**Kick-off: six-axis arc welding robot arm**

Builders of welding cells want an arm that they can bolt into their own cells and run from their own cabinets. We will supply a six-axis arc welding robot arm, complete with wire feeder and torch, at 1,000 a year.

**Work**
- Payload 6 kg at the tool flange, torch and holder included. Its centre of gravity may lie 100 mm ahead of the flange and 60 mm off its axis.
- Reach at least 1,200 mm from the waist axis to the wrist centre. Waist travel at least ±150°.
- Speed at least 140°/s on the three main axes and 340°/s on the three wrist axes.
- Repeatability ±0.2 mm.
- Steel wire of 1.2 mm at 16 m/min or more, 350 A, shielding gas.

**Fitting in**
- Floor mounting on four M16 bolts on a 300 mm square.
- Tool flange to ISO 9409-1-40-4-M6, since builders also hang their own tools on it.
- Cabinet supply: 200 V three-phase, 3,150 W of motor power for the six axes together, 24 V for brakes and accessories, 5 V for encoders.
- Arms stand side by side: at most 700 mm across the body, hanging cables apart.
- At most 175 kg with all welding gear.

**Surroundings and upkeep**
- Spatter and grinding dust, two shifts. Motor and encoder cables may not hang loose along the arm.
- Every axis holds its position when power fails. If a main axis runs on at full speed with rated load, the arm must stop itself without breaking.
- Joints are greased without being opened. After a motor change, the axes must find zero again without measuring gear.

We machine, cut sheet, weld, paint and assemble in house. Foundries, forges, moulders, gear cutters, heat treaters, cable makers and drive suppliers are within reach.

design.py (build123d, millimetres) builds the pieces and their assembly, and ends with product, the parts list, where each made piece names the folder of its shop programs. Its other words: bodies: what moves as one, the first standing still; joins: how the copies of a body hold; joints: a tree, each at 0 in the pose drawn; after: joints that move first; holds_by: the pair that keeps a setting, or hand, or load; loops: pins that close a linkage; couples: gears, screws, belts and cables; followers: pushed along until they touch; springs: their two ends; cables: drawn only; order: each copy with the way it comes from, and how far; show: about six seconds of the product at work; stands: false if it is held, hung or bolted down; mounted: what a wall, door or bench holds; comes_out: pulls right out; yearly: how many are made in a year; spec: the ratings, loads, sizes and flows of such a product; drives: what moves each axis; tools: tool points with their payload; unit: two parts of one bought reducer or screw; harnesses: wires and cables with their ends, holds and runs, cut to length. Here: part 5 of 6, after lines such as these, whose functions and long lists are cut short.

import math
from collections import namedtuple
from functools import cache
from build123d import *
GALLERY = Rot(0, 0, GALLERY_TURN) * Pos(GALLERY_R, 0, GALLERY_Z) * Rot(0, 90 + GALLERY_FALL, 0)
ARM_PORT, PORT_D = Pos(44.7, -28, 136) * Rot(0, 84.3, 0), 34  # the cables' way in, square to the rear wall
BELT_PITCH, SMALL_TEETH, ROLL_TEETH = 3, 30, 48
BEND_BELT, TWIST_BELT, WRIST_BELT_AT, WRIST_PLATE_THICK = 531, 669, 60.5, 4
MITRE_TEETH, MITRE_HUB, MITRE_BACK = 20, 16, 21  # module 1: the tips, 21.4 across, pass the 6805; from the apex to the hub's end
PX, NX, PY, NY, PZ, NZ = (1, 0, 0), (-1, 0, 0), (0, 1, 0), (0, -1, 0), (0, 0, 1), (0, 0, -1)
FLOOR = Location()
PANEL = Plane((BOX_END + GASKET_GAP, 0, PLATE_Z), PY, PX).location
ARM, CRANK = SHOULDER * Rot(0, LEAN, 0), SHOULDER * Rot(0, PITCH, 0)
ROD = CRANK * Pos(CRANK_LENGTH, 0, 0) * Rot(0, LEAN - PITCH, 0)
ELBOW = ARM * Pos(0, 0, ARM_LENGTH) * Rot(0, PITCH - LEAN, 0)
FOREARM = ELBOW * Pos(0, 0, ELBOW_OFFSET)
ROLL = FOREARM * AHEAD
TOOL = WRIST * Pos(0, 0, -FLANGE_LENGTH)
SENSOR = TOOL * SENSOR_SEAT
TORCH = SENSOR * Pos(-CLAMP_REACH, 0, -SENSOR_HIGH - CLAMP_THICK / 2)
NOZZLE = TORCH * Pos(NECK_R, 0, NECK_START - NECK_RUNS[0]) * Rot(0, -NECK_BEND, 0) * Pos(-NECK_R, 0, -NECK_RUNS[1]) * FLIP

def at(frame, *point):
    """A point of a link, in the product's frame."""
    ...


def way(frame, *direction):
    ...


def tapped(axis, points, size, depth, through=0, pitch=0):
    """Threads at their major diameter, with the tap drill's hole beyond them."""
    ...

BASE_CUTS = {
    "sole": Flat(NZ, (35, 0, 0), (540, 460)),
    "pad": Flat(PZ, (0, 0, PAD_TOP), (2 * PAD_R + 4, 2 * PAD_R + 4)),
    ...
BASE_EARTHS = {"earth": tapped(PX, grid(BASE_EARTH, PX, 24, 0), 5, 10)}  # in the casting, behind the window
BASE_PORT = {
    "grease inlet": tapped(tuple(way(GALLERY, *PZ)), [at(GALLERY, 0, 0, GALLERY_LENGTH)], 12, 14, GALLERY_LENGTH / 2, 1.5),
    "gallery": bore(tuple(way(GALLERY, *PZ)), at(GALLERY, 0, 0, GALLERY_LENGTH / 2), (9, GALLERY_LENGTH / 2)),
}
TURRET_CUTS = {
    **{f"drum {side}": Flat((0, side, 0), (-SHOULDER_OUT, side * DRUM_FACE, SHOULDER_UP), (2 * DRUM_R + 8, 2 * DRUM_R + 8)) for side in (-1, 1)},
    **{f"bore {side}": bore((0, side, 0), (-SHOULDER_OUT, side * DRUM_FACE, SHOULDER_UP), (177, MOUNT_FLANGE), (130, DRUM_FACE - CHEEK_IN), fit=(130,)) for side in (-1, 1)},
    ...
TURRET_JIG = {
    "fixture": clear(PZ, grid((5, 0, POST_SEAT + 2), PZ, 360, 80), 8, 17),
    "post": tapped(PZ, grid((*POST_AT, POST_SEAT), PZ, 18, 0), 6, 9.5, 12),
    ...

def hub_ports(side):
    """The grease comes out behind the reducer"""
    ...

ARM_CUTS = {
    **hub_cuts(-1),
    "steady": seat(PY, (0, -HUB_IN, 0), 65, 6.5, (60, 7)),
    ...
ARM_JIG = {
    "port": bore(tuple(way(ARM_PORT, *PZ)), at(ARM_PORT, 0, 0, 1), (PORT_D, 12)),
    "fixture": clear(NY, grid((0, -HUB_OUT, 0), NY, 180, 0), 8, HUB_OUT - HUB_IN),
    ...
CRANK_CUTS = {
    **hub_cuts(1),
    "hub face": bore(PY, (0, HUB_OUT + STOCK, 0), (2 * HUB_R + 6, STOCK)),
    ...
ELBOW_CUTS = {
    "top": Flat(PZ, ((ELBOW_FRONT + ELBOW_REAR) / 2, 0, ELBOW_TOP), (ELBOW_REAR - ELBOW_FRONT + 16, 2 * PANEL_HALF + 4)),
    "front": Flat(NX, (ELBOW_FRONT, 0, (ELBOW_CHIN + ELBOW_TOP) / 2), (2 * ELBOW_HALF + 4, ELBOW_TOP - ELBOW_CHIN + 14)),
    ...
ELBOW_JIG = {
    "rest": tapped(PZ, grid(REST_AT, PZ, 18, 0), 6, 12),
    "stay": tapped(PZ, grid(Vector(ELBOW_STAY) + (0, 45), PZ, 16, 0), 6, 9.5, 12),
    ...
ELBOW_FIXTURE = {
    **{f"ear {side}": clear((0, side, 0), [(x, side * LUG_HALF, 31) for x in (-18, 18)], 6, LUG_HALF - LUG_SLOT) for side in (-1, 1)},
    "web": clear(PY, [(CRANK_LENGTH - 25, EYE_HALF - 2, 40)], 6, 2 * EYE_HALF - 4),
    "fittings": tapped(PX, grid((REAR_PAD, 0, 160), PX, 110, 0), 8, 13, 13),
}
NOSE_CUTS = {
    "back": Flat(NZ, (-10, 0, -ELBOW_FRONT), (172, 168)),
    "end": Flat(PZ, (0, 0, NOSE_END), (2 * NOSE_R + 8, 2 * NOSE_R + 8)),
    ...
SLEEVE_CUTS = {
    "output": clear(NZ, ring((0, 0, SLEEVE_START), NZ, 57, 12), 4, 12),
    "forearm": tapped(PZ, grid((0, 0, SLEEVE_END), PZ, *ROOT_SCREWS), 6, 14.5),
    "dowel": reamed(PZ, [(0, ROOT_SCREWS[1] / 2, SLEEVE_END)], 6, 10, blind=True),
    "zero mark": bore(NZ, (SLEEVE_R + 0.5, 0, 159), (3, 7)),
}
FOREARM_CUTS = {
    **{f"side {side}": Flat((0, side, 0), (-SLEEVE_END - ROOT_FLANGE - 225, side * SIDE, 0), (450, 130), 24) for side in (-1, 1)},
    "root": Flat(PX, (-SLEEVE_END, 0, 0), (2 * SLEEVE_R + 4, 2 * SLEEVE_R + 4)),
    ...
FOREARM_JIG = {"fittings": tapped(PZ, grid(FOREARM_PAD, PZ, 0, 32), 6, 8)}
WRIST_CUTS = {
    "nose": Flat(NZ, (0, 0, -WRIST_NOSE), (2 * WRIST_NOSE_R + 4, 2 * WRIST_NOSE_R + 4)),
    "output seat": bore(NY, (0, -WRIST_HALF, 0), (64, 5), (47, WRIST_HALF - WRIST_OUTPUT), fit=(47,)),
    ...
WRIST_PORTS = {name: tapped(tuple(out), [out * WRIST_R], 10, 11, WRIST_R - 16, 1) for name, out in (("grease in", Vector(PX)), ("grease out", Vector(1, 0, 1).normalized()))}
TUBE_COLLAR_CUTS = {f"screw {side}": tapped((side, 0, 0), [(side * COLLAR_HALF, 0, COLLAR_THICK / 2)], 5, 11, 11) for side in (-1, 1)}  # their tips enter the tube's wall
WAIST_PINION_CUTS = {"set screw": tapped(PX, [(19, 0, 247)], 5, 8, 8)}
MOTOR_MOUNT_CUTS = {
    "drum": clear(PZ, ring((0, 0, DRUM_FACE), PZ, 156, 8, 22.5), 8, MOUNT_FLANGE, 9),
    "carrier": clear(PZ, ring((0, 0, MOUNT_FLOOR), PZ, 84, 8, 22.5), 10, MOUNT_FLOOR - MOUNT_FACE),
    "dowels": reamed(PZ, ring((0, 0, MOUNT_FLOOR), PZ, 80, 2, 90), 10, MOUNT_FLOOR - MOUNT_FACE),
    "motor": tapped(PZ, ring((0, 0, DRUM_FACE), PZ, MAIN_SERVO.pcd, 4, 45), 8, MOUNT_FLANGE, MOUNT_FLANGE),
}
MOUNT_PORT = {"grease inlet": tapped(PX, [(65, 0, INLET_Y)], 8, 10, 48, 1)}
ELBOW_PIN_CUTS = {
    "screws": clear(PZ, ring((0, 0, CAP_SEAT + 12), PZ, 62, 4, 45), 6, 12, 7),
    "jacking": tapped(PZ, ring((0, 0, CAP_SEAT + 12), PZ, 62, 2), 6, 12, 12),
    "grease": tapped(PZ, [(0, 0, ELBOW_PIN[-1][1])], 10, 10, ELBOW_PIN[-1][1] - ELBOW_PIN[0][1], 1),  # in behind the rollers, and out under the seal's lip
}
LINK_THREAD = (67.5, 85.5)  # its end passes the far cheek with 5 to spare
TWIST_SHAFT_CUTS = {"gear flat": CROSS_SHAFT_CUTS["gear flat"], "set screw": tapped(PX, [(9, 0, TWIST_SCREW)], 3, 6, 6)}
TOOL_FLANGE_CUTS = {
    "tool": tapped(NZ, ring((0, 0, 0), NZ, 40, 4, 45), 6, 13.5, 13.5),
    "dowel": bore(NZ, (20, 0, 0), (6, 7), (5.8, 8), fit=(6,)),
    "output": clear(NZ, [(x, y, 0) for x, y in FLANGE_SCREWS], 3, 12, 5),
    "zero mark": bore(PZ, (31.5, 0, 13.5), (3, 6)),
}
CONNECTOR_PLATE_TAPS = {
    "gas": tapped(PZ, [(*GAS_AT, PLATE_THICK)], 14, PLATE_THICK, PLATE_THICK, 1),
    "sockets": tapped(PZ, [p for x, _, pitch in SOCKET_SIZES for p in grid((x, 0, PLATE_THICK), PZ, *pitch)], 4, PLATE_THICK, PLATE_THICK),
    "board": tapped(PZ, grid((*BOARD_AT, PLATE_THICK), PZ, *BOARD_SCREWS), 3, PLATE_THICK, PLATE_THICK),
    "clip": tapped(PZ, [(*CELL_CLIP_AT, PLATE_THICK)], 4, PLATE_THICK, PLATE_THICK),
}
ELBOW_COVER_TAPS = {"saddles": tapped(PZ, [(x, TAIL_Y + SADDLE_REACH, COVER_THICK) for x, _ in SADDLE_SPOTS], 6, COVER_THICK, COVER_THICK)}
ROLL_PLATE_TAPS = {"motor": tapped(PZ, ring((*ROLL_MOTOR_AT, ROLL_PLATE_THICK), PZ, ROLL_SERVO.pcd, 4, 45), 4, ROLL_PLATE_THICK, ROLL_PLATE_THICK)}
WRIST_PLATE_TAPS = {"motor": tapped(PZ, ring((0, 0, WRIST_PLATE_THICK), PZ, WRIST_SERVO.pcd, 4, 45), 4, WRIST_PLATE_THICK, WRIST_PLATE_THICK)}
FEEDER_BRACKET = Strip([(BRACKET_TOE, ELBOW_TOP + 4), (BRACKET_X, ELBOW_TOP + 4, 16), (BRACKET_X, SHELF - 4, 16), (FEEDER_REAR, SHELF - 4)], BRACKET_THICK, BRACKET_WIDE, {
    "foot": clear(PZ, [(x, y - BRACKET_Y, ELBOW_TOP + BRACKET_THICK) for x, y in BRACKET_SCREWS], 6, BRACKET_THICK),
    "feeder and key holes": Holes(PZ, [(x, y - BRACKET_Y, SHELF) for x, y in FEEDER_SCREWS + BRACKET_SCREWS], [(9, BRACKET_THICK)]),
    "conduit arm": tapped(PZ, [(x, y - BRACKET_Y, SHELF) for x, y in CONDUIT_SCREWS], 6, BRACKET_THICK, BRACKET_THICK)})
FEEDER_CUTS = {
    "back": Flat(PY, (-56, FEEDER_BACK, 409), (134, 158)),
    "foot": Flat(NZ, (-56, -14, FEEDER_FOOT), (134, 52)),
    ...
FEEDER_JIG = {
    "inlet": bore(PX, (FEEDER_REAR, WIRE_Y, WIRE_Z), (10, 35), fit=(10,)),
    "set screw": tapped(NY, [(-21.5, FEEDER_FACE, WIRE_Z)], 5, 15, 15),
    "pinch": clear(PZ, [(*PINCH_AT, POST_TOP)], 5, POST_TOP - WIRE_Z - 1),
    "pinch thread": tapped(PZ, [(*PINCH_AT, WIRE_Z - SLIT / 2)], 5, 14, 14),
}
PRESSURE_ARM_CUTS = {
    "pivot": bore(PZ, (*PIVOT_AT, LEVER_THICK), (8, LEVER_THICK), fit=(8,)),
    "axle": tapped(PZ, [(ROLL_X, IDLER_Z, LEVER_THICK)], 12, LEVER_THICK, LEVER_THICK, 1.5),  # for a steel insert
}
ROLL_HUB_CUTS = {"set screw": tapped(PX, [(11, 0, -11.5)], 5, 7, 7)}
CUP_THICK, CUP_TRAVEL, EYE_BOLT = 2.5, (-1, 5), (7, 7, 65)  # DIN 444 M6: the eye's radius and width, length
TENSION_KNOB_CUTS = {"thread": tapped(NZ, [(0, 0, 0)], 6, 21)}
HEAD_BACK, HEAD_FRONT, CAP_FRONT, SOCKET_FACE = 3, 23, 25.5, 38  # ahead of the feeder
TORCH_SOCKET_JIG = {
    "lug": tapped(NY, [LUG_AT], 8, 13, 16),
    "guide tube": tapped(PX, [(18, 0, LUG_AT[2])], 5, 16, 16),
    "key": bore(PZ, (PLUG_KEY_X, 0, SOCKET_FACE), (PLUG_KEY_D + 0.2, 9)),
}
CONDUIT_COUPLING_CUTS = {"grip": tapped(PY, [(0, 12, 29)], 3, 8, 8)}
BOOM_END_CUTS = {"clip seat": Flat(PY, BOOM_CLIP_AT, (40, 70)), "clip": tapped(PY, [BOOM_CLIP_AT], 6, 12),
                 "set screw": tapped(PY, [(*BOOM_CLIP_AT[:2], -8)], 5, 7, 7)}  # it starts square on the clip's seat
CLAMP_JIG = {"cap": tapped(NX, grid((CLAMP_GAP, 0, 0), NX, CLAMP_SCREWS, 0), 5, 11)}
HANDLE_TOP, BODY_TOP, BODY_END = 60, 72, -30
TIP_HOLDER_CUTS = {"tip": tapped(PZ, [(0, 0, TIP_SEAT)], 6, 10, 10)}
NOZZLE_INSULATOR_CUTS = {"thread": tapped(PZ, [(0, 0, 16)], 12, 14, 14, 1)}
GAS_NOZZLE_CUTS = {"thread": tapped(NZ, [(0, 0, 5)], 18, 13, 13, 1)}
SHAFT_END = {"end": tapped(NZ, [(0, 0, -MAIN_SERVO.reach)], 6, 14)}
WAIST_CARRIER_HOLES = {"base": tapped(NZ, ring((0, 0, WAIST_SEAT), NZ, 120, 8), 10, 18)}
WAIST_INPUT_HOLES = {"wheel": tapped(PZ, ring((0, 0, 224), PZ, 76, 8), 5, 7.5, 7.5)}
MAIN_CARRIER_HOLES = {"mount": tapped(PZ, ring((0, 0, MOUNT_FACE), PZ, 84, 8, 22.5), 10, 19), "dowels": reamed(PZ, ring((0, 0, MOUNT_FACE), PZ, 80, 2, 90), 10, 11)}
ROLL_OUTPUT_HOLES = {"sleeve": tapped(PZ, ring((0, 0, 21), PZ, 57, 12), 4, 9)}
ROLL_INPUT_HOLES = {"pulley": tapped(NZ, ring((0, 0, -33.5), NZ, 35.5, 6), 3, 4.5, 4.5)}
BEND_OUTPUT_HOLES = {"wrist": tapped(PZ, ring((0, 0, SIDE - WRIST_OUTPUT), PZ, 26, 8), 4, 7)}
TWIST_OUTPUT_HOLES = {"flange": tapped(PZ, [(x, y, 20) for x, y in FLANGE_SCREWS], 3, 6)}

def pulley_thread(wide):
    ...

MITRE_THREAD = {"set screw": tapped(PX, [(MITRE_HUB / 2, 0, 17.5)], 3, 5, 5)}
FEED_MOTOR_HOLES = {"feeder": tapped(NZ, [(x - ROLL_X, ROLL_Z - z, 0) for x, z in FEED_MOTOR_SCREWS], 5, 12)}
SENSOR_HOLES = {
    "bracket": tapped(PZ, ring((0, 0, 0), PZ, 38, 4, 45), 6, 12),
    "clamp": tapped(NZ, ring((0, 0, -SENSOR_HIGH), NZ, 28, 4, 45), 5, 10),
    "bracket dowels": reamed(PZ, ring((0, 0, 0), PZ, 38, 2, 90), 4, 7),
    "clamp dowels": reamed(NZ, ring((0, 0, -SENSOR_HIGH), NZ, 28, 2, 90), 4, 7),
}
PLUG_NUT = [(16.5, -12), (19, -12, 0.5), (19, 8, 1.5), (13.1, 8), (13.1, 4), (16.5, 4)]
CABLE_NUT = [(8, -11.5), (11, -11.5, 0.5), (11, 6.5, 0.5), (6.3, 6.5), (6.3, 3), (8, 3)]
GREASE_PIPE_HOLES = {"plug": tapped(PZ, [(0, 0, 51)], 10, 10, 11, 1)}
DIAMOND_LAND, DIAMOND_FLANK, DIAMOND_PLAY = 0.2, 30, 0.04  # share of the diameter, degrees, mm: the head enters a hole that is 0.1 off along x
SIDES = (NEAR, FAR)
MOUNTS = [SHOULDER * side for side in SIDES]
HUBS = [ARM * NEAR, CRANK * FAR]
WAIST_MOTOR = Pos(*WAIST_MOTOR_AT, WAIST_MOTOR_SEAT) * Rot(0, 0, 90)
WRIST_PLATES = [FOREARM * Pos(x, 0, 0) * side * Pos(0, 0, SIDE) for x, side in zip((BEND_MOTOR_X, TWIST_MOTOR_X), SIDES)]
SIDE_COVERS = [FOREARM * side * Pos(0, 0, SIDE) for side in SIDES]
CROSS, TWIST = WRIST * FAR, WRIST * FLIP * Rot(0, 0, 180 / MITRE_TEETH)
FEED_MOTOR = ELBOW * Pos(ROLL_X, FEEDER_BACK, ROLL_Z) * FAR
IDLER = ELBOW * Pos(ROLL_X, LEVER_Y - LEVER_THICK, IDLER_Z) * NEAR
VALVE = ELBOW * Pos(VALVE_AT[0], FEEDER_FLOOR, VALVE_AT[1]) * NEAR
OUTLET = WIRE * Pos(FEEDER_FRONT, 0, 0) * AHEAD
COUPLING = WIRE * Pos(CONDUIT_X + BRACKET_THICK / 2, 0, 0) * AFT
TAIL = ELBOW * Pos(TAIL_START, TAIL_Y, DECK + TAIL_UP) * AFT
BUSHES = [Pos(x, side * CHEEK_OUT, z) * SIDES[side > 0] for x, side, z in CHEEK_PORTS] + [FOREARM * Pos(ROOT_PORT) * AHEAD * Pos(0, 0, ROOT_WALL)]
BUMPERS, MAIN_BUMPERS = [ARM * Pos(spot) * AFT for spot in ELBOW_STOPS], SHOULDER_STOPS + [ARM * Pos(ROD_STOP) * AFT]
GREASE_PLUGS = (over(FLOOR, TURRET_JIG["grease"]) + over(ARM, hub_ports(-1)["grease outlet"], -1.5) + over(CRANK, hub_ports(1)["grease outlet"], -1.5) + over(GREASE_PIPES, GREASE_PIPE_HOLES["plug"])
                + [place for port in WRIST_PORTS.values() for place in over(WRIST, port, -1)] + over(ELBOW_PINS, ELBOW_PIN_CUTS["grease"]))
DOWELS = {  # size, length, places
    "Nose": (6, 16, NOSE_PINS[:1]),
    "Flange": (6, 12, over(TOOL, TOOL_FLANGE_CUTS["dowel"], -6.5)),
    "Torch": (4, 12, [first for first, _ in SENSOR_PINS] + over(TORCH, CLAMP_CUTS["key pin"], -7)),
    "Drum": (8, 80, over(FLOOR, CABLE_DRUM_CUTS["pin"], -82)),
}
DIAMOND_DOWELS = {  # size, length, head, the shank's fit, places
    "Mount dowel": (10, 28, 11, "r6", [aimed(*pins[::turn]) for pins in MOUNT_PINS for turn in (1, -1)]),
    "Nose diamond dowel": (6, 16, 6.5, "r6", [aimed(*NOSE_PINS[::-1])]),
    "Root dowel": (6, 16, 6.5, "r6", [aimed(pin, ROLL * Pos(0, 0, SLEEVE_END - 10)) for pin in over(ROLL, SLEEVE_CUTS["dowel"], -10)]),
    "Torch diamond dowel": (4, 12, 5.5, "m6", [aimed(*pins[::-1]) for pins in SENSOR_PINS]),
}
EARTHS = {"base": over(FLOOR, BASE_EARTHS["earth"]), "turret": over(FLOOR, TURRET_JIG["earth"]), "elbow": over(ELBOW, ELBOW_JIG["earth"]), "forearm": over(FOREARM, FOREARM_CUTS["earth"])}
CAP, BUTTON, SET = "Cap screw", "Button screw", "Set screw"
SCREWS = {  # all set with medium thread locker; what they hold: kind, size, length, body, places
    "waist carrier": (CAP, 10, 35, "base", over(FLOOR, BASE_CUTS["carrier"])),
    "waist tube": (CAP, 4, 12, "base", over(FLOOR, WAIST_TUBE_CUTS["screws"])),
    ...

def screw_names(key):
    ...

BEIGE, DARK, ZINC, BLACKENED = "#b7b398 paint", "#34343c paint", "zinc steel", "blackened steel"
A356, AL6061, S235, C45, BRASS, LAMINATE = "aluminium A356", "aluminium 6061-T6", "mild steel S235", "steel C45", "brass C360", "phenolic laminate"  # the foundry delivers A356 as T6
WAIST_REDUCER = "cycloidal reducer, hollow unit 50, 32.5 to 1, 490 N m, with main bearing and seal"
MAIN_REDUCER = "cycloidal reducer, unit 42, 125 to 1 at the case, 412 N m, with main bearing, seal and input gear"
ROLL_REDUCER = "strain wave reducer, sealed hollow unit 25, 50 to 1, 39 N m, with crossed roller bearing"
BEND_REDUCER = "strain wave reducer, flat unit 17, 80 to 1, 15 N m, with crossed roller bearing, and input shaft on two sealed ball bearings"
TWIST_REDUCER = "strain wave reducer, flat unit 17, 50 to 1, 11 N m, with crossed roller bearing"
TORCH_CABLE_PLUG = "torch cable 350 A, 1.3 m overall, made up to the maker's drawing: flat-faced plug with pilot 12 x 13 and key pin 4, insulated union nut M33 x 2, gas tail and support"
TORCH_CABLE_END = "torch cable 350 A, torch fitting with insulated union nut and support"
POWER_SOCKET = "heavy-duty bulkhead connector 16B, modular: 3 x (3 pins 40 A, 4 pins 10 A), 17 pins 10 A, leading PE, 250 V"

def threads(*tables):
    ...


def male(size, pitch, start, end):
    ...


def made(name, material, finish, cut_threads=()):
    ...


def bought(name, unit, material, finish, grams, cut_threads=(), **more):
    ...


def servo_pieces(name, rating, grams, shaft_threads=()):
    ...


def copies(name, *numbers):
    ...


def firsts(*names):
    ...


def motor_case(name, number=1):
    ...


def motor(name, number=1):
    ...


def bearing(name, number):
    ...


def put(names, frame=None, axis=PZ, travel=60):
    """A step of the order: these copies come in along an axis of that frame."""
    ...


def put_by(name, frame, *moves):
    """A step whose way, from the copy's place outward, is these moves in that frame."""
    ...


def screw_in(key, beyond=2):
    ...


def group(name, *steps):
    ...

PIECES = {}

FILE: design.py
for entry in (
    made("Base", "cast iron", DARK, threads(BASE_CUTS, BASE_EARTHS, BASE_PORT)),
    made("Base cover", S235, DARK),
    made("Connector plate", S235, ZINC, threads(CONNECTOR_PLATE_TAPS)),
    made("Battery board", "FR4", "green"),
    made("Cable rest", S235, ZINC),
    *[made(name, S235, BLACKENED) for name in ("Cable stay", "Cable post")],
    made("Waist tube", C45, BLACKENED),
    made("Tube guard", "acetal (POM)", "white plastic"),
    made("Stop pin", "alloy steel 42CrMo4", BLACKENED),
    made("Waist wheel", "alloy steel 42CrMo4", "steel"),
    made("Waist pinion", "alloy steel 42CrMo4", "steel", threads(WAIST_PINION_CUTS)),
    made("Turret", A356, DARK, threads(TURRET_CUTS, TURRET_JIG)),
    made("Motor mount", A356, DARK, threads(MOTOR_MOUNT_CUTS, MOUNT_PORT)),
    made("Bolt ring", S235, BLACKENED),
    made("Lower arm", A356, BEIGE, threads(ARM_CUTS, ARM_JIG, hub_ports(-1))),
    made("Arm cover", "aluminium 5052-H32", "#94908a paint"),
    made("Crank", A356, BEIGE, threads(CRANK_CUTS, hub_ports(1))),
    made("Steady pin", C45, "steel"),
    made("Link rod", A356, BEIGE),
    made("Link pin", "alloy steel 42CrMo4", BLACKENED, male(12, 1.75, *LINK_THREAD[::-1])),
    made("Link spacer", C45, BLACKENED),
    made("Elbow housing", A356, BEIGE, threads(ELBOW_CUTS, ELBOW_JIG, ELBOW_FIXTURE)),
    made("Elbow pin", C45, BEIGE, threads(ELBOW_PIN_CUTS)),
    made("Preload shim", "stainless steel 304", "stainless steel"),
    made("Elbow cover", "aluminium 5052-H32", DARK, threads(ELBOW_COVER_TAPS)),
    made("Elbow nose", A356, BEIGE, threads(NOSE_CUTS)),
    made("Roll pulley", AL6061, "aluminium"),
    made("Roll motor plate", S235, ZINC, threads(ROLL_PLATE_TAPS)),
    made("Roll tube", "acetal (POM)", "white plastic"),
    made("Forearm sleeve", A356, BEIGE, threads(SLEEVE_CUTS)),
    made("Forearm", A356, BEIGE, threads(FOREARM_CUTS, FOREARM_JIG)),
    made("Forearm cover", A356, BEIGE),
    made("Wrist motor plate", S235, ZINC, threads(WRIST_PLATE_TAPS)),
    made("Wrist body", A356, BEIGE, threads(WRIST_CUTS, WRIST_PORTS)),
    made("Wrist cartridge", C45, BLACKENED),
    made("Cross shaft", C45, "steel"),
    made("Twist cartridge", C45, BLACKENED),
    made("Twist shaft", C45, "steel", threads(TWIST_SHAFT_CUTS)),
    made("Tool flange", C45, "nickel", threads(TOOL_FLANGE_CUTS)),
    made("Torch bracket", S235, ZINC),
    made("Flange spigot", C45, BLACKENED),
    made("Torch clamp", AL6061, DARK, threads(CLAMP_JIG)),
    made("Clamp cap", AL6061, DARK),
    made("Torch body", BRASS, "brass", male(16, 1, BODY_TOP, HANDLE_TOP + 2)),
    made("Torch handle", LAMINATE, "#2c3a30 plastic"),
    made("Torch neck", "copper", "copper"),
    made("Tip holder", BRASS, "brass", threads(TIP_HOLDER_CUTS) + male(12, 1, 14, 4)),
    made("Contact tip", "copper", "copper", male(6, 1, -8, -2)),
    made("Gas nozzle", "copper", "nickel", threads(GAS_NOZZLE_CUTS)),
    made("Feeder bracket", S235, ZINC, threads(FEEDER_BRACKET.cuts)),
    *[made(name, LAMINATE, "#2e2620 plastic") for name in ("Feeder insulator", "Insulating bush", "Socket sleeve", "Roll bush")],
    made("Feeder body", A356, DARK, threads(FEEDER_CUTS, FEEDER_JIG)),
    made("Roll hub", C45, BLACKENED, threads(ROLL_HUB_CUTS)),
    made("Feed roll", "alloy steel 42CrMo4", "steel"),
    made("Pressure arm", LAMINATE, "#2e2620 plastic", threads(PRESSURE_ARM_CUTS)),
    made("Spring cup", C45, ZINC),
    made("Idler axle", C45, BLACKENED, male(8, 1.25, -11, -3)),
    made("Pressure spring", "stainless steel 304", "stainless steel"),
    made("Tension knob", AL6061, "aluminium", threads(TENSION_KNOB_CUTS)),
    made("Inlet guide", "acetal (POM)", "#34343c plastic"),
    made("Torch socket", BRASS, "brass", threads(TORCH_SOCKET_JIG) + male(33, 2, SOCKET_FACE, 28.5)),
    made("Terminal cap", LAMINATE, "#2e2620 plastic"),
    made("Conduit arm", S235, ZINC),
    made("Conduit coupling", "acetal (POM)", "#b4b4b8 plastic", threads(CONDUIT_COUPLING_CUTS) + male(16, 2, -25, -4)),
    made("Cable boom", AL6061, DARK),
    made("Boom end", AL6061, DARK, threads(BOOM_END_CUTS)),
    made("Bar saddle", S235, BLACKENED),
    made("Guide tube", "stainless steel 304", "stainless steel"),
    made("Cable tube", S235, ZINC),
    made("Tube collar", S235, BLACKENED, threads(TUBE_COLLAR_CUTS)),
    made("Cable drum", "acetal (POM)", "white plastic"),
    made("Glide sheet", "PP", "white plastic"),
    made("Bulkhead", "aluminium 5052-H32", DARK),
    made("Bulkhead gasket", "foam", "black rubber"),  # closed-cell CR sponge
    *[made(f"{name} gasket", "rubber NBR", "black rubber") for name in ("Connector", "Arm", "Elbow", "Forearm")],
    servo_pieces("Waist", "750 W, 2.4 N m, 80 flange, oil seal on the shaft", 3900),  # its shaft stands in the waist's grease
    servo_pieces("Main", "1000 W, 4.8 N m, 3000 rpm at most, 120 flange", 7000, threads(SHAFT_END)),
    servo_pieces("Roll", "200 W, 0.64 N m, 60 flange", 1500),
    servo_pieces("Wrist", "100 W, 0.32 N m, flat, 60 flange", 950),
    bought("Waist reducer carrier", WAIST_REDUCER, "alloy steel", "grey steel", 7400, threads(WAIST_CARRIER_HOLES)),
    bought("Waist reducer case", WAIST_REDUCER, "alloy steel", "grey steel", 5900),
    bought("Waist reducer input", WAIST_REDUCER, "alloy steel", "bright steel", 550, threads(WAIST_INPUT_HOLES)),
    bought("Main reducer carrier", MAIN_REDUCER, "alloy steel", "grey steel", 3800, threads(MAIN_CARRIER_HOLES)),
    bought("Main reducer case", MAIN_REDUCER, "alloy steel", "grey steel", 2500),
    bought("Main reducer input gear", MAIN_REDUCER, "case-hardened steel", "bright steel", 340),
    bought("Roll reducer case", ROLL_REDUCER, "alloy steel", "grey steel", 1428),
    bought("Roll reducer output", ROLL_REDUCER, "bearing steel", "bright steel", 420, threads(ROLL_OUTPUT_HOLES)),
    bought("Roll reducer input", ROLL_REDUCER, "alloy steel", "bright steel", 200, threads(ROLL_INPUT_HOLES)),
    *[bought(f"{name} reducer case", unit, "alloy steel", "grey steel", 330) | bought(f"{name} reducer output", unit, "bearing steel", "bright steel", 160, threads(holes))
      | bought(f"{name} reducer input", unit, "alloy steel", "bright steel", 50) for name, unit, holes in (("Bend", BEND_REDUCER, BEND_OUTPUT_HOLES), ("Twist", TWIST_REDUCER, TWIST_OUTPUT_HOLES))],
    *[bought(f"Input bearing {ring_name} ring", BEND_REDUCER, "bearing steel 100Cr6", "ground steel", grams) for ring_name, grams in (("outer", 5), ("inner", 2))],
    {f"Bearing {number} {ring_name} ring": {"bought": f"BEARING {number}"} for number in ("6805", "6004", "6800", "6900", "6200") for ring_name in ("outer", "inner")},
    *[bought(f"Bearing 6810 {ring_name} ring", "sealed ball bearing 6810, 50 x 65 x 7, C0 6.8 kN", "bearing steel 100Cr6", "ground steel", grams) for ring_name, grams in (("outer", 34), ("inner", 18))],
    *[bought(f"Taper bearing {ring_name} ring", "taper roller bearing 32005, 25 x 47 x 15", "bearing steel 100Cr6", "ground steel", grams) for ring_name, grams in (("outer", 36), ("inner", 74))],
    bought("Waist seal", "radial shaft seal 50 x 72 x 8", "rubber NBR", "black rubber", 30),
    bought("Lip seal", "radial shaft seal 30 x 47 x 7", "rubber NBR", "black rubber", 12),
    bought("Bearing cap", "sealing end cap 47 x 4, rubber on a steel core", "rubber NBR", "black rubber", 11),
    bought("Wrist seal", "radial shaft seal 28 x 37 x 4", "rubber NBR", "black rubber", 3),
    bought("Cross shaft seal", "radial shaft seal 10 x 17 x 3", "rubber NBR", "black rubber", 1),
    bought("V-ring seal", "V-ring seal for a shaft of 116", "rubber NBR", "black rubber", 20),
    {f"{name} O-ring": {"bought": f"ORING {size}"} for name, size in (("Waist", "75x3"), ("Tube", "47x2"), ("Turret", "177x3"), ("Mount", "54x2.5"), ("Hub", "128x3"), ("Cartridge", "24.5x2"))},
    bought("Link washer", "hardened heavy washer DIN 6340 M12, 35 x 5", "hardened steel", BLACKENED, 32),
    bought("Mitre shim", "shim ring DIN 988 8 x 14 x 1", "steel", "bright steel", 0.8),  # picked by thickness, to set the mesh
    bought("Pulley spacer", "spacer sleeve 8.2 x 12 x 7", "steel", "bright steel", 3),
    bought("Lug washer", "conical spring washer DIN 6796 M8", "spring steel", ZINC, 3),
    bought("Lock nut", "nut with locking insert DIN 985 M12", "steel", ZINC, 16, threads({"thread": tapped(NZ, [(0, 0, 0)], 12, 12)})),
    {"Coupling nut": {"bought": "ISO4032 M16"}, "Pivot washer": {"bought": "ISO7089 M8"}, "Feeder washer": {"bought": "ISO7089 M6"}},
    {f"{name} dowel": {"bought": f"ISO2338 {size}x{length}"} for name, (size, length, _) in DOWELS.items()},
    *[bought(name, f"diamond locating pin, straight, hardened and ground, shank {size} {fit}, {length} long, head {size - DIAMOND_PLAY:g} x {head}", "hardened steel", "ground steel", grams)
      for (name, (size, length, head, fit, _)), grams in zip(DIAMOND_DOWELS.items(), (14.5, 3, 3, 1))],
    bought("Tension stud", "eye bolt DIN 444 B M6 x 65", "steel", ZINC, 19, male(6, 1, EYE_BOLT[2], EYE_BOLT[2] - 24)),
    bought("Shaft key", "parallel key DIN 6885 A 6 x 6 x 25", C45, "bright steel", 7),
    bought("Circlip", "internal circlip DIN 472 42 x 1.75", "spring steel", "black steel", 5, flexible=True),
    bought("Cup circlip", "internal circlip DIN 472 47 x 1.75", "spring steel", "black steel", 7, flexible=True),
    bought("Grease plug", "sealed socket plug DIN 906 M10 x 1", "steel", ZINC, 3, male(10, 1, 0, -8)),
    bought("Waist inlet plug", "sealed socket plug DIN 906 M12 x 1.5", "steel", ZINC, 6, male(12, 1.5, 0, -10)),
    bought("Grease pipe", "grease extension pipe, taper thread M8 x 1 to M10 x 1 inside, 50 long", "steel", ZINC, 28, threads(GREASE_PIPE_HOLES) + male(8, 1, 1, -7)),
    bought("Roll motor pulley", "timing pulley HTD 3M, 30 teeth, 9 mm belt, bore 11", "aluminium 6061", "aluminium", 20, threads(pulley_thread(9))),
    bought("Wrist pulley", "timing pulley HTD 3M, 30 teeth, 6 mm belt, bore 8", "aluminium 6061", "aluminium", 18, threads(pulley_thread(6))),
    *[bought(f"{name} belt", f"timing belt round-tooth 3 mm, {wide} wide, endless, {long} long, {long // BELT_PITCH} teeth", "rubber", "black rubber", grams, flexible=True)
      for name, wide, long, grams in (("Roll", 9, 225, 4), ("Bend", 6, BEND_BELT, 8), ("Twist", 6, TWIST_BELT, 10))],
    bought("Mitre gear", f"hardened mitre gear, module 1, {MITRE_TEETH} teeth, bore 8", "hardened steel", "black steel", 18, threads(MITRE_THREAD)),
    bought("Motor spacer", "spacer sleeve 5.3 x 15 x 45", "aluminium", "aluminium", 19),
    bought("Board standoff", "round spacer M3 x 5, bore 3.2, outside 6, brass", "brass", "nickel", 0.8),  # they earth the screens
    bought("Power housing", POWER_SOCKET, "aluminium", "grey paint", 130),
    bought("Power insert", POWER_SOCKET, "PC V0", "grey plastic", 110),
    bought("Socket housing", "heavy-duty bulkhead connector 10B, 42 pins, 250 V 10 A", "aluminium", "grey paint", 110),
    bought("Socket insert", "heavy-duty bulkhead connector 10B, 42 pins, 250 V 10 A", "PC V0", "grey plastic", 70),
    bought("Feeder socket", "sealed panel socket M17, 7 pins, 14 A, thread M20 x 1.5", "brass", "nickel", 45, male(20, 1.5, 0, -14)),
    bought("Earth washer", "serrated lock washer DIN 6798 A M5", "spring steel", ZINC, 0.3),
    bought("Gas union", "push-in bulkhead union for hose 6", "brass", "nickel", 30, male(14, 1, 0, -7)),
    bought("Backup cell", "lithium thionyl chloride primary cell AA 3.6 V, with leads", "steel", "#5a3c8c plastic", 18),
    bought("Cell clip", "nylon P-clip 9/16 inch, 10 wide, M4", "PA6", "white plastic", 2, flexible=True),
    bought("Lead clip", "P-clip 13 mm, band 15 wide, rubber-lined steel, M6", "steel", BLACKENED, 9),
    bought("Cable bush", "split cable grommet for a hole of 22, bore 13.5", "rubber NBR", "black rubber", 3),
    bought("Motor lead bush", "split cable grommet for a hole of 22, bore 9", "rubber NBR", "black rubber", 5),
    bought("Harness bush", "split cable grip for a hole of 34", "rubber NBR", "black rubber", 8),
    bought("Bulkhead bush", "split cable grommet for a hole of 30", "rubber NBR", "black rubber", 5),
    bought("Waist buffer", "polyurethane rubber bush 30 x 70 x 60, 90 Shore A", "polyurethane rubber", "black rubber", 230),
    bought("Stop buffer", "rubber stop buffer 30 x 25, stud M8, polyurethane 90 Shore A", "polyurethane rubber", "black rubber", 35, male(8, 1.25, 0, -13)),
    bought("Main buffer", "rubber stop buffer 45 x 40, stud M8, polyurethane 85 Shore A", "polyurethane rubber", "black rubber", 100, male(8, 1.25, 0, -13)),
    bought("Cover plug", "blanking plug for a hole of 16", "LDPE", "#b7b398 plastic", 1),
    bought("Tube plug", "ribbed insert for tube 25 x 3", "LDPE", "black plastic", 3),
    bought("Thread insert", "threaded insert M8 in M12 x 1.5, 12 long", "steel", ZINC, 5, threads({"thread": tapped(PZ, [(0, 0, 0)], 8, 12)}) + male(12, 1.5, 0, -12)),
    bought("Neck sleeve", "silicone-coated glass sleeve 12 x 15, 260 C, cut to length", "silicone", "black rubber", 8),
    bought("Nozzle insulator", "nozzle insulator for 350 A torches, glass-bonded mica, 500 C", "ceramic", "#d8d2c0 plastic", 11, threads(NOZZLE_INSULATOR_CUTS) + male(18, 1, 16, 7)),
    bought("Shock sensor", "torch shock sensor with break contact, 24 V", "aluminium", "#3c4a40 paint", 380, threads(SENSOR_HOLES)),
    bought("Neck liner", "steel coil liner 3.5 x 1.6 for wire to 1.2, cut to length", "spring steel", "bright steel", 11),
    bought("Torch cable end", TORCH_CABLE_END, "brass", "#2f4636 plastic", 125),
    bought("Torch cable nut", TORCH_CABLE_END, "brass", "#2f4636 plastic", 18, threads({"thread": tapped(NZ, [(0, 0, CABLE_NUT[0][1])], 16, 13, pitch=1)})),
    bought("Torch cable plug", TORCH_CABLE_PLUG, "brass", "#a83246 plastic", 190),
    bought("Torch plug nut", TORCH_CABLE_PLUG, "brass", "#a83246 plastic", 30, threads({"thread": tapped(NZ, [(0, 0, PLUG_NUT[0][1])], 33, 15, pitch=2)})),
    bought("Torch cable support", TORCH_CABLE_PLUG, "PA6", "black plastic", 120),
    bought("Feed motor", "disc-rotor gear motor 24 V 65 W, 160 rpm, 3 N m", "aluminium", DARK, 1700, threads(FEED_MOTOR_HOLES)),
    bought("Feed motor shaft", "disc-rotor gear motor 24 V 65 W, 160 rpm, 3 N m", "steel", "bright steel", 80),
    bought("Gas valve", "two-way gas solenoid valve 24 V 4 W", "brass", "#3a3a36 paint", 110),
    bought("Pivot screw", "shoulder screw 8 x 16, M6, ISO 7379, 12.9", "alloy steel 12.9", BLACKENED, 13.5, male(6, 1, -2.6, -11)),
    bought("Latch screw", "shoulder screw 6 x 8, M5, 12.9", "alloy steel 12.9", BLACKENED, 6, male(5, 0.8, -2, -9.5)),
    bought("Idler shim", "shim ring DIN 988 10 x 16 x 0.5", "steel", "bright steel", 0.5),
    {f"{kind} M{size}x{length}": {"bought": f"ISO{ {CAP: 4762, BUTTON: 7380, SET: 4026}[kind]} M{size}x{length}"} for kind, size, length, *_ in SCREWS.values()},
):
    PIECES |= entry

BULKHEAD_PARTS = ("Bulkhead gasket", "Bulkhead", "Bulkhead bush")
BODIES = {
    "base": firsts("Base"),
    "turret": firsts("Turret", "Waist reducer case", "Turret O-ring", "Waist seal", "Cable post", "Cable stay", "Cable tube", "Tube collar", "Cable drum", "Drum dowel") + motor_case("Waist") + motor_case("Main") + motor_case("Main", 2)
              + [copy for name in ("Motor mount", "Bolt ring", "Lip seal", "Mount O-ring", "Main reducer carrier", "Main buffer", "Grease plug", "Grease pipe") for copy in copies(name, 1, 2)]
              + copies("Motor lead bush", 1, 2, 3) + copies("Mount dowel", 1, 2, 3, 4) + copies("Earth washer", 3, 4) + copies("Grease plug", 5, 6),
    "waist input": firsts("Waist reducer input", "Waist wheel"),
    "waist rotor": firsts("Waist motor rotor", "Waist pinion") + ["Shaft key-3"],
    "shoulder rotor": firsts("Main motor rotor", "Main reducer input gear", "Shaft key"),
    "elbow rotor": ["Main motor rotor-2", "Main reducer input gear-2", "Shaft key-2"],
    "lower arm": firsts("Lower arm", "Arm cover", "Lead clip", "Harness bush", "Main reducer case", "Hub O-ring", "Bearing 6810 outer ring", "Arm gasket", *BULKHEAD_PARTS)
                 + copies("Elbow pin", 1, 2) + copies("Preload shim", 1, 2) + copies("Taper bearing inner ring", 1, 2) + copies("Grease plug", 3, 9, 10) + copies("Stop buffer", 1, 2) + ["Main buffer-3"],
    "crank": firsts("Crank", "Steady pin", "Bearing 6810 inner ring", "Link pin", "Link washer", "Lock nut") + ["Main reducer case-2", "Hub O-ring-2"]
             + copies("Link spacer", 1, 2) + copies("Bearing 6004 inner ring", 1, 2) + ["Grease plug-4"],
    "rod": firsts("Link rod", "Circlip") + ["Link pin-2", "Link washer-2", "Lock nut-2"] + copies("Link spacer", 3, 4) + copies("Bearing 6004 outer ring", 1, 2) + copies("Bearing 6004 inner ring", 3, 4),
    "elbow": firsts("Elbow housing", "Elbow cover", "Elbow nose", "Nose dowel", "Nose diamond dowel", "Cable rest", "Feeder socket", "Roll reducer case", "Roll motor plate", "Roll belt", "Feeder bracket", "Feeder insulator", "Feeder body", "Feed motor",
                    "Pivot screw", "Latch screw", "Inlet guide", "Torch socket", "Guide tube", "Socket sleeve", "Lug washer", "Terminal cap", "Gas valve", "Conduit arm", "Elbow gasket",
                    "Conduit coupling", "Coupling nut", "Cable boom", "Tube plug", "Boom end", "Torch cable plug", "Torch plug nut", "Torch cable support") + motor_case("Roll")
             + ["Circlip-2", "Cable stay-2", "Gas union-2", "Lead clip-2"] + [f"{name}-2" for name in BULKHEAD_PARTS] + copies("Earth washer", 5, 6) + copies("Insulating bush", 1, 2, 3) + copies("Feeder washer", 1, 2, 3)
             + copies("Bearing 6004 outer ring", 3, 4) + copies("Lip seal", 3, 4) + [copy for name in ("Taper bearing outer ring", "Cup circlip", "Bearing cap", "Motor spacer", "Bar saddle", "Pivot washer") for copy in copies(name, 1, 2)],
    "roll input": firsts("Roll reducer input", "Roll pulley"),
    "roll rotor": firsts("Roll motor rotor", "Roll motor pulley"),
    "forearm": firsts("Forearm", "Forearm sleeve", "V-ring seal", "Roll tube", "Roll reducer output", "Bend belt", "Twist belt", "Bend reducer case", "Wrist cartridge") + motor_case("Wrist") + motor_case("Wrist", 2)
               + firsts("Bearing 6805 inner ring", "Input bearing outer ring", "Cross shaft seal", "Root dowel") + ["Cable bush-1", "Earth washer-7"]
               + [copy for name in ("Forearm cover", "Forearm gasket", "Cover plug", "Wrist motor plate", "Bearing 6800 outer ring") for copy in copies(name, 1, 2)],
    "bend rotor": ["Wrist motor rotor-1", "Wrist pulley-1"],
    "twist rotor": ["Wrist motor rotor-2", "Wrist pulley-2"],
    "bend input": ["Bend reducer input-1", "Wrist pulley-3"] + copies("Input bearing inner ring", 1, 2),
    "cross shaft": ["Cross shaft-1", "Mitre gear-1", "Wrist pulley-4", "Pulley spacer-1"] + copies("Bearing 6800 inner ring", 1, 2),
    "wrist": firsts("Wrist body", "Bend reducer output", "Twist reducer case", "Twist cartridge", "Cartridge O-ring", "Wrist seal", "Bearing 6805 outer ring") + ["Input bearing outer ring-2"]
             + copies("Bearing 6900 outer ring", 1, 2) + copies("Grease plug", 7, 8),
    "twist input": firsts("Twist shaft", "Twist reducer input", "Mitre shim") + ["Mitre gear-2"] + copies("Bearing 6900 inner ring", 1, 2),
    "tool": firsts("Tool flange", "Twist reducer output", "Flange dowel", "Torch bracket", "Shock sensor", "Torch clamp", "Clamp cap", "Torch body", "Torch handle", "Torch neck", "Neck liner", "Tip holder", "Contact tip",
                   "Nozzle insulator", "Gas nozzle", "Neck sleeve", "Flange spigot", "Torch cable end", "Torch cable nut") + copies("Torch dowel", 1, 2, 3) + copies("Torch diamond dowel", 1, 2),
    "feed roll": firsts("Feed roll", "Roll bush", "Roll hub", "Feed motor shaft"),
    "pressure arm": firsts("Pressure arm", "Thread insert", "Idler axle", "Idler shim", "Bearing 6200 inner ring"),
    "latch": firsts("Tension stud", "Pressure spring"),
    "cup": firsts("Spring cup"),
    "knob": firsts("Tension knob"),
    "idler": firsts("Bearing 6200 outer ring"),
}
for key, row in SCREWS.items():
    BODIES[row[3]] += screw_names(key)

PRESSED = [
    ("Waist seal-1", "Turret-1"), ("Drum dowel-1", "Cable drum-1"), ("Steady pin-1", "Crank-1"), ("V-ring seal-1", "Forearm sleeve-1"), ("Harness bush-1", "Lower arm-1"), ("Motor lead bush-3", "Turret-1"), ("Cable bush-1", "Forearm-1"),
    ("Bearing 6810 outer ring-1", "Lower arm-1"), ("Bearing 6805 outer ring-1", "Wrist body-1"),  # their inner rings float, as the reducers locate the links
    *[(f"Bearing 6004 outer ring-{k}", "Link rod-1" if k < 3 else "Elbow housing-1") for k in (1, 2, 3, 4)],
    ("Waist buffer-1", "Base-1"), ("Stop pin-1", "Waist buffer-1"), ("Root dowel-1", "Forearm sleeve-1"), ("Wrist seal-1", "Wrist body-1"), ("Cross shaft seal-1", "Wrist cartridge-1"),
    ("Flange dowel-1", "Tool flange-1"), ("Flange spigot-1", "Torch bracket-1"), ("Torch handle-1", "Torch body-1"),
    *[(pin, "Shock sensor-1") for name in ("Torch dowel", "Torch diamond dowel") for pin in copies(name, 1, 2)], ("Torch dowel-3", "Torch clamp-1"),
    *[(pin, "Elbow housing-1") for pin in firsts("Nose dowel", "Nose diamond dowel")],
    *[(f"Mount dowel-{k}", "Motor mount-1" if k < 3 else "Motor mount-2") for k in (1, 2, 3, 4)],
    ("Roll bush-1", "Roll hub-1"), ("Feed roll-1", "Roll bush-1"), ("Socket sleeve-1", "Torch socket-1"), ("Terminal cap-1", "Torch socket-1"), ("Tube plug-1", "Cable boom-1"),
    *[pair for k in (1, 2) for pair in (
        (f"Lip seal-{k}", f"Motor mount-{k}"), (f"Lip seal-{k + 2}", "Elbow housing-1"), (f"Motor lead bush-{k}", "Turret-1"),
        (f"Taper bearing outer ring-{k}", "Elbow housing-1"), (f"Bearing cap-{k}", "Elbow housing-1"), (f"Tube guard-{k}", "Waist tube-1"), (f"Bulkhead bush-{k}", f"Bulkhead-{k}"),
        (f"Bearing 6900 inner ring-{k}", "Twist shaft-1"), (f"Bearing 6800 inner ring-{k}", "Cross shaft-1"))],
]

ORDER = [
    # waist
    group("waist reducer", put(firsts("Waist reducer carrier", "Waist reducer case", "Waist reducer input")), put("Turret O-ring-1", FLOOR), put("Waist wheel-1", FLOOR), screw_in("waist wheel")),
    group("base", put("Base-1"), put("Waist O-ring-1", FLOOR), put("Waist buffer-1", FLOOR, PZ, 70), put("Stop pin-1", FLOOR),
          put(copies("Earth washer", 1, 2), FLOOR, PX, 80), screw_in("base earth"), put("Waist inlet plug-1", GALLERY)),
    group("waist tube", put("Waist tube-1"), put("Tube O-ring-1", FLOOR, PZ, 130), put("Tube guard-1", FLOOR, NZ)),
    group("cable tube", put("Cable tube-1"), put("Cable drum-1", FLOOR, NZ), put("Drum dowel-1", FLOOR, PX, 90)),
    group("waist", put("Turret-1"), put("Waist seal-1", FLOOR, NZ, 120), put("@waist reducer", FLOOR, NZ, 120), screw_in("waist case"), put("@base", FLOOR, NZ), screw_in("waist carrier"),
          put("@waist tube", FLOOR, NZ, 270), screw_in("waist tube"), put("Cable rest-2", FLOOR, NZ, 130), screw_in("base rest"),
          put("Tube guard-2", FLOOR), put("Tube collar-1", FLOOR), put("Cable stay-1", FLOOR), screw_in("stay"), put("@cable tube", FLOOR, NZ, 280), screw_in("collar 1"), screw_in("collar 2"),
          put("Glide sheet-1", FLOOR, NZ), put("Base cover-1", FLOOR, NZ), screw_in("base cover")),  # over the harness's spiral, laid and greased
    put("@waist"), *[put(f"Main buffer-{k}", MAIN_BUMPERS[k - 1]) for k in (1, 2)], put(copies("Earth washer", 3, 4), FLOOR), screw_in("turret earth"),
    group("waist motor", put(motor("Waist")), put("Shaft key-3", WAIST_MOTOR, PX), put("Waist pinion-1", FLOOR, NZ), screw_in("pinion")),
    put("@waist motor", FLOOR, PZ, 300), screw_in("waist motor"), put("Motor lead bush-3", BUSHES[2]),  # its flange is bedded in sealant
    put(["Cable post-1"] + copies("Grease plug", 1, 2), FLOOR, PZ, 420), screw_in("post"),
    # shoulder
    *[group(f"main reducer {k}", put([f"Main reducer case-{k}", f"Main reducer carrier-{k}"]), put(f"Hub O-ring-{k}", hub, NZ)) for k, hub in enumerate(HUBS, 1)],
    group("lower arm", put("Lower arm-1"), put("@main reducer 1", ARM, NY, 80), screw_in("lower arm case"), put(bearing("Bearing 6810", 1), ARM, PY, 80),
          put("Grease plug-3", ARM, NZ), put("Harness bush-1", ARM * ARM_PORT), put(copies("Stop buffer", 1, 2) + ["Main buffer-3"], ARM, PX),
          *[put(f"{name}-1", ARM, PZ, 160) for name in BULKHEAD_PARTS], screw_in("arm bulkhead"), screw_in("arm blanks")),
    group("crank", put("Crank-1"), put("Steady pin-1", CRANK, NY), put("@main reducer 2", CRANK, PY, 80), screw_in("crank case"), put("Grease plug-4", CRANK, NZ)),
    group("rod", put("Link rod-1"), *[put(bearing("Bearing 6004", k), ROD, NY) for k in (1, 2)], put("Circlip-1", ROD, NY)),
    group("linkage", put("@lower arm"), put("@crank", ARM, PY, 90), put("Link spacer-2", ROD, NY), put("@rod", ROD, NY, 120), put("Link spacer-1", ROD, NY), put("Link pin-1", ROD, NY, 100),
          put("Link washer-1", ROD, PY), put("Lock nut-1", ROD, PY)),
    put("@linkage", FLOOR, PZ, 300),
    *[step for k, mount in enumerate(MOUNTS, 1) for step in (
        group(f"mount {k}", put(f"Motor mount-{k}"), put(f"Lip seal-{k}", mount), put(f"Mount O-ring-{k}", mount, NZ), put(copies("Mount dowel", 2 * k - 1, 2 * k), mount, NZ)),
        put(f"@mount {k}", mount, PZ, 80), screw_in(f"drum {k}"), put(f"Bolt ring-{k}", mount), screw_in(f"carrier {k}"), put(f"Grease pipe-{k}", mount, PX), put(f"Grease plug-{k + 4}", mount, PX),
        group(f"main motor {k}", put(motor("Main", k)), put(f"Shaft key-{k}", mount, PX), put(f"Main reducer input gear-{k}", mount, NZ), screw_in(f"input gear {k}")),
        put(f"@main motor {k}", mount, PZ, 130), screw_in(f"main motor {k}"), put(f"Motor lead bush-{k}", mount))],
    # elbow
    group("elbow", put("Elbow housing-1"), *[put(bearing("Bearing 6004", k), ELBOW, NY) for k in (3, 4)], put("Circlip-2", ELBOW, NY),
          *[step for k, side in enumerate(SIDES, 1) for step in (put(f"Bearing cap-{k}", ELBOW * side), put(f"Cup circlip-{k}", ELBOW * side), put(bearing("Taper bearing", k), ELBOW * side), put(f"Lip seal-{k + 2}", ELBOW * side))],
          *[put(f"{name}-2", ELBOW, PZ, 180) for name in BULKHEAD_PARTS], screw_in("elbow bulkhead"), screw_in("elbow blanks"),
          put(firsts("Nose dowel", "Nose diamond dowel"), ELBOW, NX), put("Cable rest-1", ELBOW, PZ, 180), screw_in("rest"), put("Cable stay-2", ELBOW, PZ, 180), screw_in("elbow stay"),
          put(copies("Earth washer", 5, 6), ELBOW, PZ, 180), screw_in("elbow earth"), put(["Feeder socket-1", "Gas union-2"], ELBOW, PX), put("Link spacer-3", ELBOW, NY), put("Link spacer-4", ELBOW, PY)),
    put("@elbow", ARM, PZ, 120),
    *[step for k, side in enumerate(SIDES, 1) for step in (put(f"Preload shim-{k}", ARM * side), put(f"Elbow pin-{k}", ARM * side, PZ, 80), screw_in(f"elbow pin {k}"), put(f"Grease plug-{k + 8}", ARM * side))],
    put("Link pin-2", ROD, NY, 100), put("Link washer-2", ROD, PY), put("Lock nut-2", ROD, PY),
    # roll
    group("roll motor", put(motor("Roll")), put("Roll motor plate-1", ROLL), screw_in("roll motor"), put("Roll motor pulley-1", ROLL), screw_in("roll motor pulley")),
    group("roll drive", put("Elbow nose-1"), put(firsts("Roll reducer case", "Roll reducer output", "Roll reducer input"), ROLL), screw_in("roll unit"), put("Roll pulley-1", ROLL, NZ), screw_in("roll pulley"),
          put(copies("Motor spacer", 1, 2), ROLL, NZ), put("@roll motor", ROLL, NZ), put("Roll belt-1") | {"in_place": "wound"}, screw_in("roll plate")),
    put("@roll drive", ROLL, PZ, 200), screw_in("nose"),
    group("sleeve", put("Forearm sleeve-1"), put("Roll tube-1", ROLL, PZ, 220), put("V-ring seal-1", ROLL, NZ, 90), put("Root dowel-1", ROLL)),
    put("@sleeve", ROLL, PZ, 90), screw_in("sleeve"),
    # forearm and wrist
    group("cross shaft", put("Cross shaft-1"), put(bearing("Bearing 6800", 1), CROSS), put("Mitre gear-1", CROSS, NZ), screw_in("mitre 1")),
    group("cartridge", put("Wrist cartridge-1"), put("Cross shaft seal-1", CROSS, NZ), put("@cross shaft", CROSS, NZ), put(bearing("Bearing 6800", 2), CROSS), put("Pulley spacer-1", CROSS)),
    group("twist shaft", put("Twist shaft-1"), put(bearing("Bearing 6900", 2), TWIST, NZ)),

    group("twist drive", put("Twist cartridge-1"), put("Cartridge O-ring-1", TWIST, NZ), put("@twist shaft", TWIST), put(bearing("Bearing 6900", 1), TWIST, NZ),
          put("Mitre shim-1", TWIST, NZ), put("Mitre gear-2", TWIST, NZ), screw_in("mitre 2"),
          put(firsts("Twist reducer case", "Twist reducer output", "Twist reducer input"), TWIST), screw_in("twist shaft")),
    *[group(f"wrist motor {k}", put(motor("Wrist", k)), put(f"Wrist motor plate-{k}", place), screw_in(f"wrist motor {k}"), put(f"Wrist pulley-{k}", place), screw_in(f"pulley {k}"))
      for k, place in enumerate(WRIST_PLATES, 1)],
    put("Forearm-1", ROLL), screw_in("forearm"),  # before the wrist, which would stand in the driver's way
    put_by("Cable bush-1", FOREARM, (-32, 0, 0), (0, -70, 0)), put("Earth washer-7", FOREARM, NY), screw_in("forearm earth"),
    put("Wrist body-1", FOREARM, NX, 120), put(firsts("Bend reducer case", "Bend reducer output", "Bend reducer input") + bearing("Input bearing", 1) + bearing("Input bearing", 2), FOREARM, NY),
    screw_in("bend unit"), screw_in("wrist body", 70), put(bearing("Bearing 6805", 1), CROSS), put("Wrist seal-1", CROSS), put("@cartridge", CROSS), screw_in("cartridge"),
    group("tool flange", put("Tool flange-1"), put("Flange dowel-1", TWIST)),  # pressed on the bench, so that the reducer's bearing takes no force
    put("@twist drive", TWIST, PZ, 70), screw_in("twist unit"), put("@tool flange", TWIST), screw_in("tool flange"),
    *[put(f"Grease plug-{k}", GREASE_PLUGS[k - 1], PZ, 12) for k in (7, 8)],
    *[step for k, place in enumerate(WRIST_PLATES, 1) for step in (put(f"@wrist motor {k}", place, PZ, 100), put(f"Wrist pulley-{k + 2}", place), screw_in(f"pulley {k + 2}"))],
    put(firsts("Bend belt", "Twist belt")) | {"in_place": "wound"},  # each belt is endless, and is laid over its pulleys with the motor slid in
    screw_in("wrist plate 1"), screw_in("wrist plate 2"),
    # connector plate and covers
    group("connector plate", put("Connector plate-1"), *[put(firsts(f"{name} housing", f"{name} insert"), PANEL) for name in ("Power", "Socket")], screw_in("sockets"), put("Gas union-1", PANEL),
          put(copies("Board standoff", 1, 2, 3, 4), PANEL, NZ), put("Battery board-1", PANEL, NZ), screw_in("board"), put("Cell clip-1", PANEL, NZ), put("Backup cell-1", PANEL, PY), screw_in("cell clip")),
    put("Connector gasket-1", PANEL), put("@connector plate", PANEL), screw_in("connector plate"),
    put("Arm gasket-1", ARM, NY), put("Arm cover-1", ARM, NY), screw_in("arm cover"), put("Lead clip-1", ARM, PY), screw_in("lead clip 1"),
    *[step for k, place in enumerate(SIDE_COVERS, 1) for step in (put(f"Forearm gasket-{k}", place), put(f"Forearm cover-{k}", place), screw_in(f"side cover {k}"), put(f"Cover plug-{k}", place))],
    put("Elbow gasket-1", ELBOW), put("Elbow cover-1", ELBOW), screw_in("elbow cover"),
    group("tail", put("Cable boom-1"), put("Boom end-1", TAIL), screw_in("boom end"), put(copies("Bar saddle", 1, 2), TAIL, NZ, 70), put("Tube plug-1", TAIL, NZ), put("Lead clip-2", TAIL, PY), screw_in("lead clip 2")),
    put("@tail", ELBOW), screw_in("saddles inside"), screw_in("saddles outside"),
    # wire feeder
    put("Feeder bracket-1", ELBOW), screw_in("feeder bracket"),
    group("feed roll", put("Roll hub-1"), put("Roll bush-1", IDLER), put("Feed roll-1", IDLER)),
    group("latch", put("Tension stud-1"), *[put(name, ELBOW, PZ, 70) for name in firsts("Spring cup", "Pressure spring", "Tension knob")]),
    group("torch socket", put("Torch socket-1"), put("Socket sleeve-1", OUTLET, NZ), put("Guide tube-1", OUTLET, PZ, 100), screw_in("guide tube", 8)),
    group("feeder", put("Feeder body-1"), put(firsts("Feed motor", "Feed motor shaft"), FEED_MOTOR), screw_in("feed motor"), put("@feed roll", IDLER), screw_in("feed roll"),
          *[put(name, IDLER) for name in ("@latch", "Latch screw-1", "Pivot washer-1")], put_by("Pressure arm-1", ELBOW, (13, 0, 0), (0, -50, 0)),
          *[put(name, IDLER) for name in ("Pivot washer-2", "Pivot screw-1", "Thread insert-1", "Idler shim-1", bearing("Bearing 6200", 1), "Idler axle-1")],
          put("Inlet guide-1", ELBOW, PX), screw_in("inlet guide"), put("@torch socket", OUTLET), screw_in("torch socket"), put("Gas valve-1", VALVE), screw_in("valve")),
    put("Conduit arm-1", ELBOW, NZ, 20), screw_in("conduit arm"), put("Conduit coupling-1", COUPLING), put("Coupling nut-1", COUPLING, NZ, 25), screw_in("conduit"),
    put("Feeder insulator-1", ELBOW), put("@feeder", ELBOW), *[put(copies(name, 1, 2, 3), ELBOW, NZ, 15) for name in ("Insulating bush", "Feeder washer")], screw_in("feeder"),
    put("Lug washer-1", OUTLET, NY), screw_in("welding lead"), put("Terminal cap-1", OUTLET), put(firsts("Torch cable plug", "Torch plug nut", "Torch cable support"), OUTLET),
    # torch
    group("torch holder", put("Shock sensor-1"), *[put([f"Torch dowel-{k}", f"Torch diamond dowel-{k}"], SENSOR, side) for k, side in enumerate((PZ, NZ), 1)], put("Torch bracket-1", SENSOR), screw_in("sensor"),
          put("Flange spigot-1", TOOL), put("Torch clamp-1", SENSOR, NZ), screw_in("clamp"), put("Torch dowel-3", TORCH)),
    put("@torch holder", TOOL, NZ), screw_in("torch bracket"),
    group("nozzle", put("Nozzle insulator-1"), put("Gas nozzle-1", NOZZLE)),
    group("torch", put("Torch neck-1"), put("Torch body-1", TORCH), put("Tip holder-1", NOZZLE), put("Neck sleeve-1") | {"in_place": "threaded"},
          put("Torch handle-1", TORCH, PZ, 120), put("Contact tip-1", NOZZLE), put("@nozzle", NOZZLE),
          put("Neck liner-1") | {"in_place": "threaded"}, put(firsts("Torch cable end", "Torch cable nut"), TORCH)),
    put("@torch", TORCH, NX), put("Clamp cap-1", TORCH, NX), screw_in("clamp cap"),
]


# Rails, all from the controller's cabinet, whose two-channel stop chain opens the amplifiers' contactors and drops the brakes. Every pair leaves it through a fuse of its own:
#   200 V three-phase, one amplifier a motor: 4.3 A (waist), 5.6 A (shoulder, elbow), 1.6 A (roll), 1 A (bend, twist), three times that at peak; power socket, pins 1 to 36.
#     The phases of the three large motors take its 40 A pins, and plugs of 14 A (waist, 12.9 A at peak) and 28 A (16.8 A at peak)
#   24 V, brakes: one relay output and one 1 A fuse a brake, 0.3 to 0.6 A, in the motor's cable
#   24 V, feed motor: PWM bridge, 4 A, fuse 5 A, 0.75 mm2; power socket, pins 37 and 38
#   24 V, gas valve (0.2 A) and shock sensor (stop input, on through the torch cable): a fuse of 0.5 A each, 0.25 mm2; signal socket, pins 16 to 20
#   5 V, 1 A, and an RS-485 pair an encoder: signal socket, battery board, screened cables. Each screen has its pin in every plug, and the board earths them
#   3.6 V, 0.3 mA, from the backup cell: the encoders' turn counters
#   earth: the power socket's leading contact, base, turret, elbow, forearm; every wire has its own screw in the casting
#   welding current, from the welder: one unbroken lead, torch socket, torch cable, torch body, neck, contact tip
def plug(copy, kind, frame, mouth, out, row=PZ):
    return {"on": copy, "by": kind, "at": at(frame, *mouth), "out": way(frame, *out), "row": way(frame, *row)}


def hold(frame, point, along, **by):
    return by | {"at": at(frame, *point), "along": way(frame, *along)}


def insert(name, place):
    return {"on": f"{name} housing-1", "drawn": f"{name} insert-1", "by": "heavy-duty", "at": at(place, 0, 0, -12), "out": NX, "amps": 10, "keyed": "the housings differ in size", "fitted_in_place": True}  # amps: of its smallest pins


def earth(body, number, frame, out):
    place = EARTHS[body][number - 1]
    return {"on": screw_names(f"{body} earth")[number - 1], "by": "ring M5", "at": at(place, 0, 0, 0), "out": way(frame, *out), "row": way(place, *PZ)}


def inline(name, side):
    """One half of a plug pair under the elbow's cover: the arm harness's (side -1) or the wrist harness's."""
    kind, point = WRIST_PAIRS[name]
    return {"by": kind, "body": "elbow", "at": at(ELBOW, *point), "out": way(ELBOW, side, 0, 0), "row": way(ELBOW, *PZ), "mates": f"{'Arm' if side > 0 else 'Wrist'}.{name}", "fitted_in_place": True}


def motor_nets(axis):
    m = MOTORS[axis]
    return enumerate([*[(f"{axis}_{phase}", m.amps) for phase in "UVW"], ("PE", 0), *[(f"{axis}_BRAKE{pole}", m.brake) for pole in "+-"]], 1)


def motor_cable(axis, start, first, end, last=0):
    """From the pins after first to those after last."""
    return {"kind": f"6x{MOTORS[axis].cores} robot cable", "from": start, "to": end, "cores": [[net, str(first + pin), str(last + pin), CORE_COLOURS[pin - 1], amps] for pin, (net, amps) in motor_nets(axis)]}


def motor_wires(axis, first):
    """The three large motors take fine-stranded single wires, which keep the waist's spiral thin and supple."""
    return [[net, f"power.{first + pin}", f"{axis}.{pin}", f"{0.5 if 'BRAKE' in net else MOTORS[axis].cores} mm2 PTFE flex {CORE_COLOURS[pin - 1]}", amps] for pin, (net, amps) in motor_nets(axis)]


def encoder_cable(axis, start, first, end, last=0):
    nets = ("+5V", "GND", "VBAT", "GND", f"{axis}_D+", f"{axis}_D-", "SCREEN")
    return {"kind": "6x0.14 screened robot cable, twisted pairs", "from": start, "to": end,
            "cores": [[net, str(first + pin), str(last + pin), PAIR_COLOURS[pin - 1], 0.15 if pin < 3 else 0.02] for pin, net in enumerate(nets, 1)]}


def sensor_cable(start, first, end, last=0):
    return {"kind": "2x0.25 screened robot cable", "from": start, "to": end,
            "cores": [[net, str(first + pin), str(last + pin), colour, 0.01] for pin, (net, colour) in enumerate((("SHOCK+", "brown"), ("SHOCK-", "black"), ("SCREEN", "drain")), 1)]}


def pair(net, start, first, end, last=0):
    size, amps = {"FEED": (0.75, 4), "VALVE": (0.25, 0.2), "SHOCK": (0.25, 0.01)}[net]
    return [[f"{net}{pole}", f"{start}.{first + pin}", f"{end}.{last + pin}", f"{size} mm2 PTFE flex {colour}", amps] for pin, pole, colour in ((1, "+", "brown"), (2, "-", "black"))]


def bond(start, end, size=4):
    return ["PE", start, f"{end}.1", f"{size} mm2 flex green-yellow"]


Motor = namedtuple("Motor", "name copy servo place cores amps brake")
